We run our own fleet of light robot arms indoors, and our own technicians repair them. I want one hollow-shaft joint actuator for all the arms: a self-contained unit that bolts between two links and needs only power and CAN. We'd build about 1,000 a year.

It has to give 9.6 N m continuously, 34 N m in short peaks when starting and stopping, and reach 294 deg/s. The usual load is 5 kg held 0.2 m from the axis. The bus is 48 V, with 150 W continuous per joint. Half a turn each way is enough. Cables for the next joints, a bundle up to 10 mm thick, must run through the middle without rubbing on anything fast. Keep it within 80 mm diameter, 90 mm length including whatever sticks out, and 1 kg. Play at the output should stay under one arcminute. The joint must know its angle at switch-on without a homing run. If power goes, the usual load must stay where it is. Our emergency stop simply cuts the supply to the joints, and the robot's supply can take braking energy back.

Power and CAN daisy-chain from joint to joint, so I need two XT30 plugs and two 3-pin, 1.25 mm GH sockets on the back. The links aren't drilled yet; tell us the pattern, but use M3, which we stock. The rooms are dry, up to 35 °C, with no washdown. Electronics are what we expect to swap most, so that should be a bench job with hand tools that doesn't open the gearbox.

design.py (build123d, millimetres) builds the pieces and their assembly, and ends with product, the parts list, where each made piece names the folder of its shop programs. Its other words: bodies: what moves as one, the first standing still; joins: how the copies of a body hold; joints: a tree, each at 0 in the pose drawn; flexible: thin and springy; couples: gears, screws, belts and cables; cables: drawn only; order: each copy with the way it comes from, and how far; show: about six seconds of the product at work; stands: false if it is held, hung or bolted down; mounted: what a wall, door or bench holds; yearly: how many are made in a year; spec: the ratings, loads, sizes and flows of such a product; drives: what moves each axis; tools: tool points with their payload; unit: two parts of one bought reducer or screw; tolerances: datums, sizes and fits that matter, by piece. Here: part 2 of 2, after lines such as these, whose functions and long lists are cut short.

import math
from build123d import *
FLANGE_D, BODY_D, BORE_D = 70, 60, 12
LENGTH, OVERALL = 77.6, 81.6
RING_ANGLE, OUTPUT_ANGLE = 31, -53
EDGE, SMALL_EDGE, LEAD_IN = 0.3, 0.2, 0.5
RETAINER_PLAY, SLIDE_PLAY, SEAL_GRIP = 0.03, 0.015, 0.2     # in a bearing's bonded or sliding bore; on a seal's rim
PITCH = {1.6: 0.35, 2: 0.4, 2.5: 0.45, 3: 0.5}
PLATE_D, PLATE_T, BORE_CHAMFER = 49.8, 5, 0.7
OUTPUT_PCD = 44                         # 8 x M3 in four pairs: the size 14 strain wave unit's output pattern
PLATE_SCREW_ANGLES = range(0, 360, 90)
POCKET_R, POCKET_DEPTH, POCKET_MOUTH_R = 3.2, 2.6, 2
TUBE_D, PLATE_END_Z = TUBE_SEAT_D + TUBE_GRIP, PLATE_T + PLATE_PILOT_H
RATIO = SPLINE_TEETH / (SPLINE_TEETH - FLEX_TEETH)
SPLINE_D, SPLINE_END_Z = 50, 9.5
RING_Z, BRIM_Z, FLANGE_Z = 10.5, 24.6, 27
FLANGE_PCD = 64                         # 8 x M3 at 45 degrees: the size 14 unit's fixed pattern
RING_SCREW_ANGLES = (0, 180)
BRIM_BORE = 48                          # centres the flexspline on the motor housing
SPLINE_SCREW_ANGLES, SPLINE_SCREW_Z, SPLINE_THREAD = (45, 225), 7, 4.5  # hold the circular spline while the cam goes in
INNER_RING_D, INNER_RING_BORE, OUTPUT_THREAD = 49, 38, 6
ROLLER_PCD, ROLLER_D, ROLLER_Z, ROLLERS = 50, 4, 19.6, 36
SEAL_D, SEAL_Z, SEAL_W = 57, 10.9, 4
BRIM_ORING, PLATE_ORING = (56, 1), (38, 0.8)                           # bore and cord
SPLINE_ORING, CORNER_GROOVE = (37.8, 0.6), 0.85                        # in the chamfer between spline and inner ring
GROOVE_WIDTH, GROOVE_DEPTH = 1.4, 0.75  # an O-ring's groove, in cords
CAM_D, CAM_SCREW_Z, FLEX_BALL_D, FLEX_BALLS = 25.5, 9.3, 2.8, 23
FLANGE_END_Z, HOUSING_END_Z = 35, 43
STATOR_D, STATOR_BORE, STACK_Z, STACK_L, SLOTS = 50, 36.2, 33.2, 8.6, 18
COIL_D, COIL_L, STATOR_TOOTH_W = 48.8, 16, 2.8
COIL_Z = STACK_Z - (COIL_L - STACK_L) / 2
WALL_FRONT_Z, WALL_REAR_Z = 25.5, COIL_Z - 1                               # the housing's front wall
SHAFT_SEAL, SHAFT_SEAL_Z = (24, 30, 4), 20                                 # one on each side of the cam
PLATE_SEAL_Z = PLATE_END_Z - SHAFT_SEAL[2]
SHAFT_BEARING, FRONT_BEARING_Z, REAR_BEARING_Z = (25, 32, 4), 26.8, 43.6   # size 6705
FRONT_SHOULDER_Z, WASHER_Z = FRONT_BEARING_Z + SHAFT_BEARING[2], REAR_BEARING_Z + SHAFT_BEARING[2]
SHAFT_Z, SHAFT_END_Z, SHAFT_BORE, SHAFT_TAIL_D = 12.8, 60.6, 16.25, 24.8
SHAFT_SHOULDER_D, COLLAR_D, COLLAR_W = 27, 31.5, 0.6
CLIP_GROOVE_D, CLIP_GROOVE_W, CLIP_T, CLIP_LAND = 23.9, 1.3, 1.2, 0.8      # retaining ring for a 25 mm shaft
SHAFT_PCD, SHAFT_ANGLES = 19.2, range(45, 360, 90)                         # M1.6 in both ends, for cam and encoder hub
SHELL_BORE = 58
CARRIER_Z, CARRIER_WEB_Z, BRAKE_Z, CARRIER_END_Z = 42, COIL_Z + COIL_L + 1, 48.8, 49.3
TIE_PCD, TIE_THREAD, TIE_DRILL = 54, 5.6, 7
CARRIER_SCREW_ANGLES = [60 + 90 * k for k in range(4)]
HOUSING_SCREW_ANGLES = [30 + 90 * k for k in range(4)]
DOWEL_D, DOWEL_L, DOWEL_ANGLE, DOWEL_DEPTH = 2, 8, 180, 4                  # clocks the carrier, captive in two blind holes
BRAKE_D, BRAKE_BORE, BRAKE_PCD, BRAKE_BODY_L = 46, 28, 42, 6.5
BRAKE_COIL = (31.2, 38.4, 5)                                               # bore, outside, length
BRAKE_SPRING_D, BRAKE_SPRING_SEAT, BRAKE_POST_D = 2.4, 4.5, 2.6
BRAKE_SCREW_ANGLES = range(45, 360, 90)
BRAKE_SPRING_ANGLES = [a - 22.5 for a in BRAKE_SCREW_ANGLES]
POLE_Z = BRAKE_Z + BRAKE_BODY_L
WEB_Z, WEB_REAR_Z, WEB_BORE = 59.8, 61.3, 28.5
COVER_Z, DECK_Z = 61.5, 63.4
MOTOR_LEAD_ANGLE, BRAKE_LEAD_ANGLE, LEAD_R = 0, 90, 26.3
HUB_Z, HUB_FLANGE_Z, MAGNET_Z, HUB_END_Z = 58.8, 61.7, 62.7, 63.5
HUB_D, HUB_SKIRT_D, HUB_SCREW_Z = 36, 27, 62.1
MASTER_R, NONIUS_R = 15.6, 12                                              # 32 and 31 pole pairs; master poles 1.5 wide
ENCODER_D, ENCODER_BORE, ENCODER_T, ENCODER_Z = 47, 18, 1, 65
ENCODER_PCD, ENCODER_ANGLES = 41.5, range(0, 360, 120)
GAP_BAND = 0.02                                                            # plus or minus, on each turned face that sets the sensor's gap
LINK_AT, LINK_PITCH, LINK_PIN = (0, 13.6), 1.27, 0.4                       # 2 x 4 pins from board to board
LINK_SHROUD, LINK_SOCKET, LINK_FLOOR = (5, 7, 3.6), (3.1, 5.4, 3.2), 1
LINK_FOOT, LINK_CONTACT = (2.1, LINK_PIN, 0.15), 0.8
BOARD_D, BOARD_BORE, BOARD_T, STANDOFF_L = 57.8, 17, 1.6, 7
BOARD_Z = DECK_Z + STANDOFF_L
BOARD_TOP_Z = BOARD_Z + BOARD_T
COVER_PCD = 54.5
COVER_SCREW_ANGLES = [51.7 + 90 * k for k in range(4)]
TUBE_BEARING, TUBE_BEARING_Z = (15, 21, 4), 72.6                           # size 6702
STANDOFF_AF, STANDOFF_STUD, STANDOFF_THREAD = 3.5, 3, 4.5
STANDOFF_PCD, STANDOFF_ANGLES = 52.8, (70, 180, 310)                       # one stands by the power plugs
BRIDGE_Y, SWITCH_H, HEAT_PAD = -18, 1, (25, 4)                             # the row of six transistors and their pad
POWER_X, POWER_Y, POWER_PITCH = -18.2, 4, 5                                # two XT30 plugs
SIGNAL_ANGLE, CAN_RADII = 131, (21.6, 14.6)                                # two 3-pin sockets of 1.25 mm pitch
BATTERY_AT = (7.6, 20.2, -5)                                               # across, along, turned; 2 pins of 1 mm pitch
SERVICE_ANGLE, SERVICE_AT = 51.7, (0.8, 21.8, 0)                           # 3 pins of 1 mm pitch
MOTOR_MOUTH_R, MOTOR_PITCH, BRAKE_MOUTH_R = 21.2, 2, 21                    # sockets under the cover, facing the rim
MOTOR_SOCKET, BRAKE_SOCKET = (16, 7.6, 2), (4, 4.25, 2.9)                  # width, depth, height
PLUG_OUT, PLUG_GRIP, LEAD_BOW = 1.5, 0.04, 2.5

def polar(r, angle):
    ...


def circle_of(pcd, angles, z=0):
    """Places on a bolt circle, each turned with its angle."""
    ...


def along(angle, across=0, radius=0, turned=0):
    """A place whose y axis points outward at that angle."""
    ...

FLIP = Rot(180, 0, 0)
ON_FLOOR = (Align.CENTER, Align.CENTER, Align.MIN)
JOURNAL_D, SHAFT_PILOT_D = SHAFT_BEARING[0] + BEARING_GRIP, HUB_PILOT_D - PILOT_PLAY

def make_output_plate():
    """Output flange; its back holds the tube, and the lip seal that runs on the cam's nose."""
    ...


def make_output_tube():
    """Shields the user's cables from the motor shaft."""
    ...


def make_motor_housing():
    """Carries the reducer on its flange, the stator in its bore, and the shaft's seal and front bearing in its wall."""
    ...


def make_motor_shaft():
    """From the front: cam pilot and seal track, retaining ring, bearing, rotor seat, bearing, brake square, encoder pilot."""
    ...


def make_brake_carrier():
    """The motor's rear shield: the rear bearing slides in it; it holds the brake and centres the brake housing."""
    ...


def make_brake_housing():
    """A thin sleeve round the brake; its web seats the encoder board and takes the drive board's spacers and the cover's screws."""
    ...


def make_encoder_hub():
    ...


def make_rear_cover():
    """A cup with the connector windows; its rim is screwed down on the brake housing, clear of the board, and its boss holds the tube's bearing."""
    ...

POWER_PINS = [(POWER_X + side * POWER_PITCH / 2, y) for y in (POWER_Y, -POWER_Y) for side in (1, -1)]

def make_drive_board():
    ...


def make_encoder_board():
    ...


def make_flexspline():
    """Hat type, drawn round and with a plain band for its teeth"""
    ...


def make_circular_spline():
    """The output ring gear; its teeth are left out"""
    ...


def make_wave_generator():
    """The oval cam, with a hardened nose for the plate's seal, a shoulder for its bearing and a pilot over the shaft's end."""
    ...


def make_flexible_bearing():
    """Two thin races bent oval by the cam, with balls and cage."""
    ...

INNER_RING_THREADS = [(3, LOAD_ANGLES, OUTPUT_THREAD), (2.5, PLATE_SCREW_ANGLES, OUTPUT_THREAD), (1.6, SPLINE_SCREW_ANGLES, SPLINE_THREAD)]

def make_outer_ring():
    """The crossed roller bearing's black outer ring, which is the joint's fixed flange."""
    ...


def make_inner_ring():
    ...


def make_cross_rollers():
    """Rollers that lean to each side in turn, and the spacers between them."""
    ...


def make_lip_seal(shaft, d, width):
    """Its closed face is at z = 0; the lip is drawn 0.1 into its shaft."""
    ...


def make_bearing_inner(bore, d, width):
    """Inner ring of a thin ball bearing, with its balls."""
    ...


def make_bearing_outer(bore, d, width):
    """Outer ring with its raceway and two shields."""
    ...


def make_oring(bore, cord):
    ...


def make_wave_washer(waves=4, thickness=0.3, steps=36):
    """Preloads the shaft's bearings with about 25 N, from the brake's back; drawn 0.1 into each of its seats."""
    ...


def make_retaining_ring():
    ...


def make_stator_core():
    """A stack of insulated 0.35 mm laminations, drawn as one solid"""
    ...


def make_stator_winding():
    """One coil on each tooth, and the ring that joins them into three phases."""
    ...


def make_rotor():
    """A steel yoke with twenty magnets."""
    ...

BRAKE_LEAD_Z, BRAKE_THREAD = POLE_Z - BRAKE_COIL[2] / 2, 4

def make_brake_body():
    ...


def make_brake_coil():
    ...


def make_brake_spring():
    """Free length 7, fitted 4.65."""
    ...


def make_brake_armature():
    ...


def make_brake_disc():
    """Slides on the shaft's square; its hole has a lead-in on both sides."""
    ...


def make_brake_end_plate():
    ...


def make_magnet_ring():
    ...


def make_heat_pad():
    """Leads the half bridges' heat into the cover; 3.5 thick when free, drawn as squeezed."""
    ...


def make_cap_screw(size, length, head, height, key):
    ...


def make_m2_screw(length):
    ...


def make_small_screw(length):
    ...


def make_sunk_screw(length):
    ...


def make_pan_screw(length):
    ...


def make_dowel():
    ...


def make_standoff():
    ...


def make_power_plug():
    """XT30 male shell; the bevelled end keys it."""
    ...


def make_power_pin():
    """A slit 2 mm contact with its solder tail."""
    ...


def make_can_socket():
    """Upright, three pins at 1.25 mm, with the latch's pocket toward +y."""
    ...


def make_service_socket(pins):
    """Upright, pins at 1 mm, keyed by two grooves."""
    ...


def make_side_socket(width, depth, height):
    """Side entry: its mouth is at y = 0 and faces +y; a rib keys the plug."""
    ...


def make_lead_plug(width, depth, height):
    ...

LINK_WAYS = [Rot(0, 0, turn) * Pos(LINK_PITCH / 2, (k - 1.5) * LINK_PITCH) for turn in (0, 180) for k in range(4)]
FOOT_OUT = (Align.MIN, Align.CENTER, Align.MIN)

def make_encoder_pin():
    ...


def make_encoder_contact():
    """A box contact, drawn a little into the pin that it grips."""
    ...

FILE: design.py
def make_encoder_plug():
    """The pins' shroud, whose funnel and key slot lead the socket in."""
    width, length, height = LINK_SHROUD
    pin = make_encoder_pin()
    with BuildPart() as plug:
        Box(width, length, height, align=ON_FLOOR)
        with Locations((0, 0, LINK_FLOOR)):
            Box(LINK_SOCKET[0] + 0.2, LINK_SOCKET[1] + 0.2, height, align=ON_FLOOR, mode=Mode.SUBTRACT)
        chamfer(plug.faces().sort_by(Axis.Z)[-1].inner_wires()[0].edges(), LEAD_IN)
        with Locations((width / 2, 0, LINK_FLOOR)):
            Box(2, 1.4, height, align=ON_FLOOR, mode=Mode.SUBTRACT)
        with Locations(*LINK_WAYS):
            add(pin, mode=Mode.SUBTRACT)
    return plug.part


def make_encoder_socket():
    width, length, height = LINK_SOCKET
    with BuildPart() as socket:
        Box(width, length, height, align=ON_FLOOR)
        chamfer(socket.faces().sort_by(Axis.Z)[-1].edges(), SMALL_EDGE)
        with Locations((width / 2, 0, 0)):
            Box(1, 1, height - SMALL_EDGE, align=ON_FLOOR)
        with Locations(*LINK_WAYS):
            Box(LINK_CONTACT, LINK_CONTACT, height - EDGE, align=ON_FLOOR, mode=Mode.SUBTRACT)
            Box(LINK_PIN + 0.2, LINK_PIN + 0.2, height, align=ON_FLOOR, mode=Mode.SUBTRACT)
            Box(*LINK_FOOT, align=FOOT_OUT, mode=Mode.SUBTRACT)
    return socket.part


# ================================================================ places
AXIS = Pos(0, 0, FLANGE_D / 2) * Rot(-90, 0, 0)
FIXED = AXIS * Rot(0, 0, RING_ANGLE)
OUTPUT = AXIS * Rot(0, 0, OUTPUT_ANGLE)
ROTOR = FIXED
ON_BOARD = FIXED * Pos(0, 0, BOARD_TOP_Z)
MOTOR_SOCKET_AT = ON_BOARD * along(MOTOR_LEAD_ANGLE, 0, MOTOR_MOUTH_R)
BRAKE_SOCKET_AT = ON_BOARD * along(BRAKE_LEAD_ANGLE, 0, BRAKE_MOUTH_R)
ORING_SINK = GROOVE_DEPTH / 2

if __name__ == "__main__":
    bearing_inner, bearing_outer = make_bearing_inner(*SHAFT_BEARING), make_bearing_outer(*SHAFT_BEARING)
    brim_oring, brake_spring, standoff = make_oring(*BRIM_ORING), make_brake_spring(), make_standoff()
    plate_screw, ring_screw = make_cap_screw(2.5, 12, 3.8, 2.5, 2), make_cap_screw(3, 22, 5.5, 3, 2.5)
    gear_screw, hub_screw = make_small_screw(6), make_small_screw(4)
    carrier_screw, housing_screw, shaft_seal = make_m2_screw(12), make_m2_screw(25), make_lip_seal(*SHAFT_SEAL)
    brake_screw, cover_screw, pan_screw = make_sunk_screw(5), make_sunk_screw(20), make_pan_screw(5)
    power_plug, power_pin, can_socket = make_power_plug(), make_power_pin(), make_can_socket()
    encoder_pin, encoder_contact = make_encoder_pin(), make_encoder_contact()
    assembly = Compound(children=[
        FIXED * make_motor_housing(),  # Motor housing-1
        FIXED * Pos(0, 0, SHAFT_SEAL_Z + SHAFT_SEAL[2]) * FLIP * shaft_seal,  # Shaft seal-1
        OUTPUT * Pos(0, 0, PLATE_SEAL_Z) * shaft_seal,  # Shaft seal-2
        FIXED * make_stator_core(),  # Stator core-1
        FIXED * make_stator_winding(),  # Stator winding-1
        FIXED * circle_of(TIE_PCD, [DOWEL_ANGLE], CARRIER_Z - DOWEL_DEPTH)[0] * make_dowel(),  # Dowel-1
        ROTOR * make_motor_shaft(),  # Motor shaft-1
        ROTOR * make_rotor(),  # Rotor-1
        *[ROTOR * Pos(0, 0, z) * bearing_inner for z in (FRONT_BEARING_Z, REAR_BEARING_Z)],  # Shaft bearing inner
        *[FIXED * Pos(0, 0, z) * bearing_outer for z in (FRONT_BEARING_Z, REAR_BEARING_Z)],  # Shaft bearing outer
        ROTOR * Pos(0, 0, FRONT_BEARING_Z - CLIP_T) * make_retaining_ring(),  # Retaining ring-1
        FIXED * Pos(0, 0, (WASHER_Z + BRAKE_Z) / 2) * make_wave_washer(),  # Wave washer-1
        FIXED * make_brake_carrier(),  # Brake carrier-1
        FIXED * make_brake_body(),  # Brake body-1
        FIXED * make_brake_coil(),  # Brake coil-1
        *[FIXED * p * brake_spring for p in circle_of(BRAKE_PCD, BRAKE_SPRING_ANGLES, POLE_Z - BRAKE_SPRING_SEAT)],  # Brake spring
        FIXED * make_brake_armature(),  # Brake armature-1
        ROTOR * make_brake_disc(),  # Brake disc-1
        FIXED * make_brake_end_plate(),  # Brake end plate-1
        *[FIXED * p * FLIP * brake_screw for p in circle_of(BRAKE_PCD, BRAKE_SCREW_ANGLES, CARRIER_WEB_Z)],  # Brake screw
        *[FIXED * p * carrier_screw for p in circle_of(TIE_PCD, CARRIER_SCREW_ANGLES, CARRIER_END_Z)],  # Carrier screw
        FIXED * make_brake_housing(),  # Brake housing-1
        *[FIXED * p * housing_screw for p in circle_of(TIE_PCD, HOUSING_SCREW_ANGLES, DECK_Z)],  # Housing screw
        ROTOR * make_encoder_hub(),  # Encoder hub-1
        ROTOR * make_magnet_ring(),  # Magnet ring-1
        *[ROTOR * p * hub_screw for p in circle_of(SHAFT_PCD, SHAFT_ANGLES, HUB_SCREW_Z)],  # Hub screw
        FIXED * Pos(0, 0, ENCODER_Z) * make_encoder_board(),  # Encoder board-1
        *[FIXED * p * pan_screw for p in circle_of(ENCODER_PCD, ENCODER_ANGLES, ENCODER_Z + ENCODER_T)],  # Encoder screw
        FIXED * Pos(*LINK_AT, ENCODER_Z + ENCODER_T) * make_encoder_plug(),  # Encoder plug-1
        *[FIXED * Pos(*LINK_AT, ENCODER_Z + ENCODER_T) * way * encoder_pin for way in LINK_WAYS],  # Encoder pin
        FIXED * Pos(*LINK_AT, BOARD_Z) * FLIP * make_encoder_socket(),  # Encoder socket-1
        *[FIXED * Pos(*LINK_AT, BOARD_Z) * way * FLIP * encoder_contact for way in LINK_WAYS],  # Encoder contact
        *[FIXED * p * standoff for p in circle_of(STANDOFF_PCD, STANDOFF_ANGLES, DECK_Z)],  # Standoff
        FIXED * make_flexspline(),  # Flexspline-1
        *[FIXED * Pos(0, 0, z) * brim_oring for z in (FLANGE_Z + ORING_SINK * BRIM_ORING[1], BRIM_Z - ORING_SINK * BRIM_ORING[1])],  # Brim O-ring
        FIXED * make_outer_ring(),  # Outer ring-1
        OUTPUT * make_cross_rollers(),  # Cross rollers-1
        OUTPUT * make_inner_ring(),  # Inner ring-1
        FIXED * Pos(0, 0, SEAL_Z) * make_lip_seal(INNER_RING_D, SEAL_D, SEAL_W),  # Output seal-1
        *[FIXED * p * FLIP * ring_screw for p in circle_of(FLANGE_PCD, RING_SCREW_ANGLES, RING_Z)],  # Ring screw
        ROTOR * make_wave_generator(),  # Wave generator-1
        ROTOR * make_flexible_bearing(),  # Flexible bearing-1
        *[ROTOR * p * FLIP * gear_screw for p in circle_of(SHAFT_PCD, SHAFT_ANGLES, CAM_SCREW_Z)],  # Cam screw
        OUTPUT * Pos(0, 0, SPLINE_END_Z + 0.4 * SPLINE_ORING[1]) * make_oring(*SPLINE_ORING),  # Spline O-ring-1
        OUTPUT * make_circular_spline(),  # Circular spline-1
        *[OUTPUT * p * FLIP * gear_screw for p in circle_of(OUTPUT_PCD, SPLINE_SCREW_ANGLES, SPLINE_SCREW_Z)],  # Spline screw
        OUTPUT * Pos(0, 0, PLATE_T + ORING_SINK * PLATE_ORING[1]) * make_oring(*PLATE_ORING),  # Plate O-ring-1
        OUTPUT * make_output_plate(),  # Output plate-1
        OUTPUT * make_output_tube(),  # Output tube-1
        *[OUTPUT * p * FLIP * plate_screw for p in circle_of(OUTPUT_PCD, PLATE_SCREW_ANGLES, POCKET_DEPTH)],  # Plate screw
        FIXED * Pos(0, 0, BOARD_Z) * make_drive_board(),  # Drive board-1
        *[FIXED * p * pan_screw for p in circle_of(STANDOFF_PCD, STANDOFF_ANGLES, BOARD_TOP_Z)],  # Board screw
        *[ON_BOARD * Pos(POWER_X, y) * power_plug for y in (POWER_Y, -POWER_Y)],  # Power plug
        *[ON_BOARD * Pos(*p) * power_pin for p in POWER_PINS],  # Power pin
        *[ON_BOARD * along(SIGNAL_ANGLE, 0, r) * can_socket for r in CAN_RADII],  # CAN socket
        ON_BOARD * along(SIGNAL_ANGLE, *BATTERY_AT) * make_service_socket(2),  # Battery socket-1
        ON_BOARD * along(SERVICE_ANGLE, *SERVICE_AT) * make_service_socket(3),  # Programming socket-1
        MOTOR_SOCKET_AT * make_side_socket(*MOTOR_SOCKET),  # Motor socket-1
        MOTOR_SOCKET_AT * make_lead_plug(*MOTOR_SOCKET),  # Motor plug-1
        BRAKE_SOCKET_AT * make_side_socket(*BRAKE_SOCKET),  # Brake socket-1
        BRAKE_SOCKET_AT * make_lead_plug(*BRAKE_SOCKET),  # Brake plug-1
        FIXED * make_rear_cover(),  # Rear cover-1
        ON_BOARD * Pos(0, BRIDGE_Y, SWITCH_H) * make_heat_pad(),  # Heat pad-1
        FIXED * Pos(0, 0, TUBE_BEARING_Z) * make_bearing_outer(*TUBE_BEARING),  # Tube bearing outer-1
        OUTPUT * Pos(0, 0, TUBE_BEARING_Z) * make_bearing_inner(*TUBE_BEARING),  # Tube bearing inner-1
        *[FIXED * p * cover_screw for p in circle_of(COVER_PCD, COVER_SCREW_ANGLES, LENGTH)],  # Cover screw
    ])


# ================================================================ product
def copies(name, count):
    return [f"{name}-{k + 1}" for k in range(count)]


def lead(d, finish, angle, *points):
    """A cable on the fixed body at that angle, through points (across, outward, z) that each have their direction."""
    place = FIXED * along(angle)
    spot = lambda p: (place * Pos(*p)).position
    numbers = lambda vector: [round(v, 3) for v in vector]
    return {"d": d, "finish": finish, "through": [["frame", numbers(spot(p)), numbers(spot(way) - spot((0, 0, 0)))] for p, way in points]}


def threads(size, pcd, angles, z, depth):
    return [{"male": False, "d": size, "pitch": PITCH[size], "from": [*polar(pcd / 2, a), z], "to": [*polar(pcd / 2, a), z + depth]} for a in angles]


def gap_face(d, z):
    return {"at": [d / 2, 0, z], "place": GAP_BAND}


def to_plug(x, mouth_r, height):
    """Up through the web's slot and the board's notch, and inward to the plug."""
    plug_r, plug_z = mouth_r + PLUG_OUT, BOARD_TOP_Z + height / 2
    return ((x, LEAD_R, WEB_REAR_Z), (0, 0, 1)), ((x, LEAD_R, plug_z - (LEAD_R - plug_r)), (0, 0, 1)), ((x, plug_r, plug_z), (0, -1, 0))


def phase_lead(x, finish):
    """It bows sideways beside the brake: the slack with which its plug is pulled."""
    start, bow = x - MOTOR_PITCH, x + LEAD_BOW
    return lead(1.2, finish, MOTOR_LEAD_ANGLE, ((start, math.sqrt((COIL_D / 2 - 0.6) ** 2 - start ** 2), COIL_Z + COIL_L), (0, 0, 1)),
                ((bow, LEAD_R, POLE_Z), (0, 0, 1)), *to_plug(x, MOTOR_MOUTH_R, MOTOR_SOCKET[2]))


def brake_lead(x, finish):
    return lead(0.8, finish, BRAKE_LEAD_ANGLE, ((x, BRAKE_COIL[1] / 2, BRAKE_LEAD_Z), (0, 1, 0)), ((x, BRAKE_D / 2, BRAKE_LEAD_Z), (0, 1, 0)),
                ((x, LEAD_R, BRAKE_LEAD_Z + LEAD_R - BRAKE_D / 2), (0, 0, 1)), *to_plug(x, BRAKE_MOUTH_R, BRAKE_SOCKET[2]))


ALUMINIUM = {"material": "aluminium 6061-T6", "finish": "aluminium"}
GEAR = "strain wave gear set, size 14 hat type with brim spigot and hollow cam, 101:1, 9.6 N m rated, 34 N m peak"
MAIN_BEARING = "crossed roller bearing 38 x 70 x 15.1 for size 14, C 5.8 kN, C0 8.6 kN, 74 N m"
MOTOR = "frameless torque motor 50 x 16, 48 V 150 W, 3.6 A, 0.089 N m/A, 20 poles"
BRAKE = "spring-applied power-off brake 46 x 10.5, 0.3 N m, coil 12 V 4 W"
XT30 = "XT30UPB-M power plug, 15 A"
HEADER = "shrouded board-to-board header 2 x 4, 1.27 pitch, 4.4 between boards, 1 A"
RECEPTACLE = "board-to-board socket 2 x 4, 1.27 pitch, keyed, 1 A"
FRONT, REAR = [0, -1, 0], [0, 1, 0]
CENTRE = [0, 0, FLANGE_D / 2]
SLEEVE_MID_D = (BODY_D + SHELL_BORE) / 2
BRAKE_PARTS = ["Brake body-1", "Brake coil-1", *copies("Brake spring", 4), "Brake armature-1", "Brake disc-1", "Brake end plate-1"]
TOP_SOCKETS = [*copies("CAN socket", 2), "Battery socket-1", "Programming socket-1", "Motor socket-1", "Brake socket-1"]
LINK_PINS, LINK_CONTACTS = copies("Encoder pin", len(LINK_WAYS)), copies("Encoder contact", len(LINK_WAYS))

product = {
    "name": "Hollow shaft strain wave joint actuator, 70 mm, 101:1, with brake",
    "yearly": 1000,
    "pieces": {
        "Output plate": {"folder": "output_plate", **ALUMINIUM},
        "Output tube": {"folder": "output_tube", **ALUMINIUM},
        "Motor housing": {"folder": "motor_housing", **ALUMINIUM},
        "Motor shaft": {"folder": "motor_shaft", "material": "alloy steel 42CrMo4", "finish": "blackened steel"},
        "Brake carrier": {"folder": "brake_carrier", **ALUMINIUM},
        "Brake housing": {"folder": "brake_housing", **ALUMINIUM},
        "Encoder hub": {"folder": "encoder_hub", **ALUMINIUM},
        "Rear cover": {"folder": "rear_cover", **ALUMINIUM},
        "Drive board": {"folder": "drive_board", "material": "FR4", "finish": "#16324f plastic"},
        "Encoder board": {"folder": "encoder_board", "material": "FR4", "finish": "#16324f plastic"},
        "Flexspline": {"bought": GEAR, "material": "alloy steel 42CrMo4", "finish": "steel", "grams": 45},
        "Circular spline": {"bought": GEAR, "material": "ductile iron", "finish": "steel", "grams": 28},
        "Wave generator": {"bought": GEAR, "material": "steel C45", "finish": "steel", "grams": 18.5},
        "Flexible bearing": {"bought": GEAR, "material": "bearing steel 100Cr6", "finish": "steel", "grams": 11},
        "Outer ring": {"bought": MAIN_BEARING, "material": "bearing steel 100Cr6", "finish": "blackened steel", "grams": 161},
        "Cross rollers": {"bought": MAIN_BEARING, "material": "bearing steel 100Cr6", "finish": "steel", "grams": 14},
        "Inner ring": {"bought": MAIN_BEARING, "material": "bearing steel 100Cr6", "finish": "blackened steel", "grams": 72,
                       "threads": [t for size, angles, depth in INNER_RING_THREADS for t in threads(size, OUTPUT_PCD, angles, SPLINE_END_Z, depth)]},
        "Output seal": {"bought": "FKM lip seal 49 x 57 x 4", "material": "rubber FKM", "finish": "#35201e rubber", "grams": 4},
        "Shaft seal": {"bought": "FKM lip seal 24 x 30 x 4", "material": "rubber FKM", "finish": "#35201e rubber", "grams": 1.5},
        "Brim O-ring": {"bought": "ORING 56x1", "material": "rubber NBR"},
        "Spline O-ring": {"bought": "ORING 37.8x0.6", "material": "rubber NBR"},
        "Plate O-ring": {"bought": "ORING 38x0.8", "material": "rubber NBR"},
        "Stator core": {"bought": MOTOR, "material": "electrical steel M270-35A", "finish": "steel", "grams": 34},
        "Stator winding": {"bought": MOTOR, "material": "copper", "finish": "copper", "grams": 28},
        "Rotor": {"bought": MOTOR, "material": "steel C45", "finish": "nickel", "grams": 23},
        "Shaft bearing inner": {"bought": "ball bearing 6705ZZ C3 25 x 32 x 4", "material": "bearing steel 100Cr6", "finish": "steel", "grams": 3.4},
        "Shaft bearing outer": {"bought": "ball bearing 6705ZZ C3 25 x 32 x 4", "material": "bearing steel 100Cr6", "finish": "steel", "grams": 3.6},
        "Tube bearing inner": {"bought": "ball bearing 6702ZZ 15 x 21 x 4", "material": "bearing steel 100Cr6", "finish": "steel", "grams": 1.7},
        "Tube bearing outer": {"bought": "ball bearing 6702ZZ 15 x 21 x 4", "material": "bearing steel 100Cr6", "finish": "steel", "grams": 1.9},
        "Wave washer": {"bought": "wave spring washer 29.5 x 32.8 x 0.3, four waves, free height 2", "material": "spring steel", "finish": "steel", "grams": 0.3, "flexible": True},
        "Retaining ring": {"bought": "retaining ring for a 25 mm shaft, 23.9 x 27 x 1.2", "material": "spring steel", "finish": "blackened steel", "grams": 1.1, "flexible": True},
        "Brake body": {"bought": BRAKE, "material": "mild steel S235", "finish": "nickel", "grams": 36,
                       "threads": threads(2, BRAKE_PCD, BRAKE_SCREW_ANGLES, BRAKE_Z, BRAKE_THREAD)},
        "Brake coil": {"bought": BRAKE, "material": "copper", "finish": "copper", "grams": 10},
        "Brake spring": {"bought": BRAKE, "material": "spring steel", "finish": "steel", "grams": 0.05},
        "Brake armature": {"bought": BRAKE, "material": "mild steel S235", "finish": "nickel", "grams": 9},
        "Brake disc": {"bought": BRAKE, "material": "bakelite", "finish": "#4a4036 plastic", "grams": 2},
        "Brake end plate": {"bought": BRAKE, "material": "mild steel S235", "finish": "nickel", "grams": 9.5},
        "Magnet ring": {"bought": "two-track encoder magnet ring 22.4 x 34.5 x 1, 32 and 31 pole pairs", "material": "ferrite", "finish": "#2a2624 plastic", "grams": 2},
        "Heat pad": {"bought": "self-adhesive thermal gap pad 25 x 4 x 3.5, 3 W/m K", "material": "silicone", "finish": "grey rubber", "grams": 1},
        "Power plug": {"bought": XT30, "material": "PA6", "finish": "#f0a828 plastic", "inside": "#b8600c plastic", "grams": 0.4},
        "Power pin": {"bought": XT30, "material": "brass C360", "finish": "brass", "grams": 0.2},
        "CAN socket": {"bought": "JST GH socket BM03B-GHS-TBT, 1 A", "material": "PA6", "finish": "#eadfcb plastic", "inside": "#a08c70 plastic", "grams": 0.15},
        "Battery socket": {"bought": "JST SH socket BM02B-SRSS-TB, 1 A", "material": "PA6", "finish": "#eadfcb plastic", "inside": "#a08c70 plastic", "grams": 0.06},
        "Programming socket": {"bought": "JST SH socket BM03B-SRSS-TB, 1 A", "material": "PA6", "finish": "#eadfcb plastic", "inside": "#a08c70 plastic", "grams": 0.08},
        "Motor socket": {"bought": "Pico-Lock 2.0 socket, 6 ways, 5 A a way", "material": "PA6", "finish": "black plastic", "grams": 0.3},
        "Motor plug": {"bought": "Pico-Lock 2.0 plug, 6 ways, 5 A a way", "material": "PA6", "finish": "#eadfcb plastic", "grams": 0.3},
        "Brake socket": {"bought": "JST SH socket SM02B-SRSS-TB, 1 A", "material": "PA6", "finish": "#eadfcb plastic", "grams": 0.06},
        "Brake plug": {"bought": "JST SH plug SHR-02V-S-B, 1 A", "material": "PA6", "finish": "white plastic", "grams": 0.04},
        "Encoder socket": {"bought": RECEPTACLE, "material": "PA6", "finish": "black plastic", "grams": 0.05},
        "Encoder contact": {"bought": RECEPTACLE, "material": "brass C360", "finish": "brass", "grams": 0.014},
        "Encoder plug": {"bought": HEADER, "material": "PA6", "finish": "black plastic", "grams": 0.09},
        "Encoder pin": {"bought": HEADER, "material": "brass C360", "finish": "brass", "grams": 0.005},
        "Standoff": {"bought": "hexagon spacer M2 x 7, 3.5 across flats, male and female", "material": "brass C360", "finish": "brass", "grams": 0.6,
                     "threads": [{"male": True, "d": 2, "pitch": PITCH[2], "from": [0, 0, 0], "to": [0, 0, -STANDOFF_STUD]},
                                 {"male": False, "d": 2, "pitch": PITCH[2], "from": [0, 0, STANDOFF_L], "to": [0, 0, STANDOFF_L - STANDOFF_THREAD]}]},
        "Plate screw": {"bought": "small-head socket cap screw M2.5x12, A2-70", "material": "stainless steel 304", "finish": "stainless steel", "grams": 0.6,
                        "threads": [{"male": True, "d": 2.5, "pitch": PITCH[2.5], "from": [0, 0, 0], "to": [0, 0, -12]}]},
        "Ring screw": {"bought": "ISO4762 M3x22", "finish": "blackened steel"},
        "Cam screw": {"bought": "ISO4762 M1.6x6", "finish": "blackened steel"},
        "Spline screw": {"bought": "ISO4762 M1.6x6", "finish": "blackened steel"},
        "Hub screw": {"bought": "ISO4762 M1.6x4", "finish": "blackened steel"},
        "Carrier screw": {"bought": "ISO4762 M2x12", "finish": "blackened steel"},
        "Housing screw": {"bought": "ISO4762 M2x25", "finish": "blackened steel"},
        "Brake screw": {"bought": "ISO10642 M2x5", "finish": "blackened steel"},
        "Cover screw": {"bought": "ISO10642 M2x20", "finish": "blackened steel"},
        "Encoder screw": {"bought": "ISO7045 M2x5"},
        "Board screw": {"bought": "ISO7045 M2x5"},
        "Dowel": {"bought": "ISO2338 2x8"},
    },
    "bodies": {
        "frame": ["Motor housing-1"],
        "output": ["Output plate-1", "Output tube-1", "Shaft seal-2", "Circular spline-1", "Inner ring-1", "Cross rollers-1", "Spline O-ring-1", "Plate O-ring-1",
                   *copies("Spline screw", 2), *copies("Plate screw", 4), "Tube bearing inner-1"],
        "rotor": ["Motor shaft-1", "Rotor-1", *copies("Shaft bearing inner", 2), "Retaining ring-1", "Wave generator-1", "Flexible bearing-1",
                  *copies("Cam screw", 4), "Brake disc-1", "Encoder hub-1", "Magnet ring-1", *copies("Hub screw", 4)],
    },
    "joins": [
        ["Stator core-1", "Motor housing-1", "glue"], ["Rotor-1", "Motor shaft-1", "glue"], ["Magnet ring-1", "Encoder hub-1", "glue"],
        ["Shaft seal-1", "Motor housing-1", "press"], ["Shaft seal-2", "Output plate-1", "press"], ["Output seal-1", "Outer ring-1", "press"],
        ["Output tube-1", "Output plate-1", "press"],
        # The front bearing takes the cam's thrust of up to 50 N both ways: retaining compound outside, shoulder and retaining ring inside
        ["Shaft bearing outer-1", "Motor housing-1", "glue"], ["Retaining ring-1", "Motor shaft-1", "snap"],
        *[[c, "Motor shaft-1", "press"] for c in copies("Shaft bearing inner", 2)],
        ["Tube bearing outer-1", "Rear cover-1", "glue"], ["Heat pad-1", "Rear cover-1", "glue"],
        *[[c, "Drive board-1", "solder"] for c in copies("Power pin", 4) + TOP_SOCKETS + LINK_CONTACTS], *[[c, "Encoder board-1", "solder"] for c in LINK_PINS],
        # The plugs hold by latches and friction bumps of their own, and come out again by hand
        ["Motor plug-1", "Motor socket-1", "press"], ["Brake plug-1", "Brake socket-1", "press"], *[[*pair, "press"] for pair in zip(LINK_PINS, LINK_CONTACTS)],
    ],
    # The cam is rigid on the shaft, so the two pilots between the reducer and the shaft's bearings are held close;
    # the journals (k5) and the tube's press seat have their bands about the size as drawn.
    # The encoder's gap has no shim: the faces that lead from the front bearing to the magnet ring and to the board's seat are held close
    "tolerances": {
        "Motor housing": {"features": [{"at": [(BRIM_BORE - SLIDE_PLAY) / 2, 0, (WALL_FRONT_Z + FLANGE_Z) / 2], "size": "js6"},
                                       gap_face(SHAFT_BEARING[1] - 2 * EDGE, FRONT_BEARING_Z), gap_face(SLEEVE_MID_D, HOUSING_END_Z)]},
        "Brake carrier": {"features": [{"at": [0, (SHELL_BORE - SLIDE_PLAY) / 2, CARRIER_WEB_Z], "size": "js6"}]},
        "Motor shaft": {"features": [*[{"at": [JOURNAL_D / 2, 0, z + SHAFT_BEARING[2] / 2], "size": "js5"} for z in (FRONT_BEARING_Z, REAR_BEARING_Z)],
                                     gap_face(SHAFT_SHOULDER_D - 2 * EDGE, FRONT_SHOULDER_Z), gap_face(SHAFT_PCD, SHAFT_END_Z)]},
        "Brake housing": {"features": [gap_face(SLEEVE_MID_D, HOUSING_END_Z)]},
        "Encoder hub": {"features": [gap_face(2 * MASTER_R, MAGNET_Z)]},
        "Output tube": {"features": [{"at": [TUBE_D / 2, 0, PLATE_T], "size": "js8"}]},
    },
    "joints": [
        {"name": "output", "type": "hinge", "on": "frame", "moves": "output", "at": [0, ROLLER_Z, FLANGE_D / 2], "axis": FRONT},
        {"name": "rotor", "type": "hinge", "on": "frame", "moves": "rotor", "at": [0, STACK_Z, FLANGE_D / 2], "axis": FRONT},
    ],
    # The cam's bearing drives the circular spline through the fixed flexspline, which lies between them
    "couples": [{"follows": "rotor", "drive": "output", "ratio": RATIO, "between": ["Flexible bearing-1", "Circular spline-1"], "unit": True}],
    "drives": [{"joint": "output", "by": ["Stator core-1", "Rotor-1"], "rated": 9.6, "peak": 34, "speed": 294, "brake": True}],
    "tools": [{"on": "Output plate-1", "at": CENTRE, "payload_kg": 5}],

    # Rails on the drive board:
    #   24 to 48 V, 8 A peak, from either XT30 plug (15 A, fused in the robot; the second feeds the next joint): the three half bridges.
    #     92 uF of ceramics, 60 of them at the bridges, take the ripple. A 5 kW surge diode holds the rail under the 100 V of all
    #     that hangs on it; braking energy goes back into the robot's supply
    #   12 V, 0.5 A, step-down from that supply: the brake, and the gate drivers through the stop latch's switch
    #   5 V, 0.5 A, step-down from 12 V: encoder board
    #   3.3 V, 0.15 A, linear from 5 V: controller, stop latch, CAN transceiver and current amplifiers
    #   3.6 V, under 0.1 mA, from the user's cell at the battery socket: the encoder's turn counter
    # Motor, 3.6 A rated, 5 A continuous at most and 8 A for 2 s, all rms: three half bridges with shunts, by two 0.34 mm2 leads and two ways of the
    #   motor plug for each phase. 34 N m takes 6.4 A, at 65 % in the gear and 0.05 N m for seals and bearings
    # Brake, 12 V 0.33 A to release: two low-side switches in series (controller, stop latch) and a Zener clamp, by two leads and the brake plug
    # Encoder: the controller's SPI port, by the eight pins between the two boards
    # Supply voltage and bridge temperature: the controller's analogue inputs, on the board
    # Stop: the joint has no button or safety input; the robot commands a halt and then cuts the supply. Cut off, the bus falls if the joint
    #   draws and rises if a load drives it. Under 20 V or over 54 V a comparator clears the stop latch, which, whatever the controller does,
    #   takes the 12 V from the gate drivers and lets the brake's springs close; it stays so until the joint is enabled again over CAN
    "cables": [
        *[phase_lead((k - 2.5) * MOTOR_PITCH, f"{('red', 'yellow', 'black')[k // 2]} rubber") for k in range(6)],
        brake_lead(-0.5, "red rubber"), brake_lead(0.5, "blue rubber"),
    ],
    "order": [
        {"put": ["Motor housing-1"]},
        {"put": ["Shaft seal-1"], "from": REAR, "travel": 30},
        {"put": ["Dowel-1"], "from": REAR, "travel": 15},
        {"put": ["Stator core-1", "Stator winding-1"], "from": REAR, "travel": 30},
        {"group": "shaft", "steps": [
            {"put": ["Motor shaft-1"]},
            {"put": ["Rotor-1"], "from": REAR, "travel": 40},
            {"put": ["Shaft bearing inner-1", "Shaft bearing outer-1"], "from": FRONT, "travel": 30},
            {"put": ["Retaining ring-1"], "from": FRONT, "travel": 20},
            {"put": ["Shaft bearing inner-2", "Shaft bearing outer-2"], "from": REAR, "travel": 30}]},
        # A centring sleeve on the housing's pilot and flange holds the shaft's ground end on the reducer's axis;
        # it stays on until the carrier is screwed down and the front bearing's slow retaining compound has set
        {"put": ["@shaft"], "from": REAR, "travel": 50},
        {"group": "brake", "steps": [
            {"put": ["Brake carrier-1"]},
            {"put": ["Wave washer-1"], "from": REAR, "travel": 15},
            {"put": BRAKE_PARTS, "from": REAR, "travel": 20},
            {"put": copies("Brake screw", 4), "from": FRONT, "travel": 15}]},
        # Dowel and bearing enter first. With 12 V on the brake plug, the shaft's round end centres the loose disc;
        # the brake is then closed on it, and the shaft is turned by its front end until the square slides in
        {"put": ["@brake"], "from": REAR, "travel": 30},
        {"put": copies("Carrier screw", 4), "from": REAR, "travel": 30},
        # Both plugs reach through the web's slots while the housing is still held clear of the brake
        {"put": ["Brake housing-1"], "from": REAR, "travel": 30},
        {"put": copies("Housing screw", 4), "from": REAR, "travel": 35},
        {"group": "hub", "steps": [
            {"put": ["Encoder hub-1"]},
            {"put": ["Magnet ring-1"], "from": REAR, "travel": 10}]},
        {"put": ["@hub"], "from": REAR, "travel": 15},
        {"put": copies("Hub screw", 4), "from": REAR, "travel": 15},
        {"group": "encoder", "steps": [
            {"put": ["Encoder board-1"]},
            {"put": ["Encoder plug-1", *LINK_PINS], "from": REAR, "travel": 10}]},
        {"put": ["@encoder"], "from": REAR, "travel": 15},
        {"put": copies("Encoder screw", 3), "from": REAR, "travel": 15},
        {"put": copies("Standoff", 3), "from": REAR, "travel": 15},
        {"group": "reducer", "steps": [
            {"put": ["Outer ring-1", "Cross rollers-1", "Inner ring-1"]},
            {"put": ["Output seal-1"], "from": FRONT, "travel": 15},
            {"put": ["Spline O-ring-1"], "from": FRONT, "travel": 10},
            {"put": ["Circular spline-1"], "from": FRONT, "travel": 20},
            {"put": copies("Spline screw", 2), "from": FRONT, "travel": 15},
            {"put": ["Brim O-ring-2"], "from": REAR, "travel": 10},
            {"put": ["Flexspline-1"], "from": REAR, "travel": 30}]},
        {"put": ["Brim O-ring-1"], "from": FRONT, "travel": 25},
        {"put": ["@reducer"], "from": FRONT, "travel": 30},
        {"put": copies("Ring screw", 2), "from": FRONT, "travel": 35},
        # Both splines are fixed; the greased cam is turned as it is eased in, with flange sealant on the shaft's end
        {"put": ["Wave generator-1", "Flexible bearing-1"], "from": FRONT, "travel": 20},
        {"put": copies("Cam screw", 4), "from": FRONT, "travel": 20},
        {"put": ["Plate O-ring-1"], "from": FRONT, "travel": 10},
        {"group": "plate", "steps": [
            {"put": ["Output plate-1"]},
            {"put": ["Shaft seal-2"], "from": REAR, "travel": 15},
            {"put": ["Output tube-1"], "from": REAR, "travel": 15}]},
        {"put": ["@plate"], "from": FRONT, "travel": 90},
        {"put": copies("Plate screw", 4), "from": FRONT, "travel": 20},
        {"group": "drive", "steps": [
            {"put": ["Drive board-1"]},
            {"put": ["Power plug-1", "Power pin-1", "Power pin-2"], "from": REAR, "travel": 10},
            {"put": ["Power plug-2", "Power pin-3", "Power pin-4"], "from": REAR, "travel": 10},
            {"put": TOP_SOCKETS, "from": REAR, "travel": 10},
            {"put": ["Encoder socket-1", *LINK_CONTACTS], "from": FRONT, "travel": 10}]},
        {"put": ["@drive"], "from": REAR, "travel": 20},
        {"put": copies("Board screw", 3), "from": REAR, "travel": 15},
        {"put": ["Motor plug-1"], "from": list(MOTOR_SOCKET_AT.y_axis.direction), "travel": 7},
        {"put": ["Brake plug-1"], "from": list(BRAKE_SOCKET_AT.y_axis.direction), "travel": 4},
        {"group": "cover", "steps": [
            {"put": ["Rear cover-1"]},
            {"put": ["Heat pad-1"], "from": FRONT, "travel": 25},
            {"put": ["Tube bearing outer-1", "Tube bearing inner-1"], "from": FRONT, "travel": 25}]},
        {"put": ["@cover"], "from": REAR, "travel": 30},
        {"put": copies("Cover screw", 4), "from": REAR, "travel": 30},
    ],
    "show": [{"move": {"output": 180}, "seconds": 2}, {"move": {"output": -90}, "seconds": 2.5}, {"move": {"output": 0}, "seconds": 1.5}],
    "stands": False, "mounted": ["Outer ring-1", "Motor housing-1"],
    "spec": {"grams": 860, "size": [FLANGE_D, OVERALL, FLANGE_D], "volts": 48, "watts": 150,
             "loads": [{"joint": "output", "newton_metres": 34}]},
}
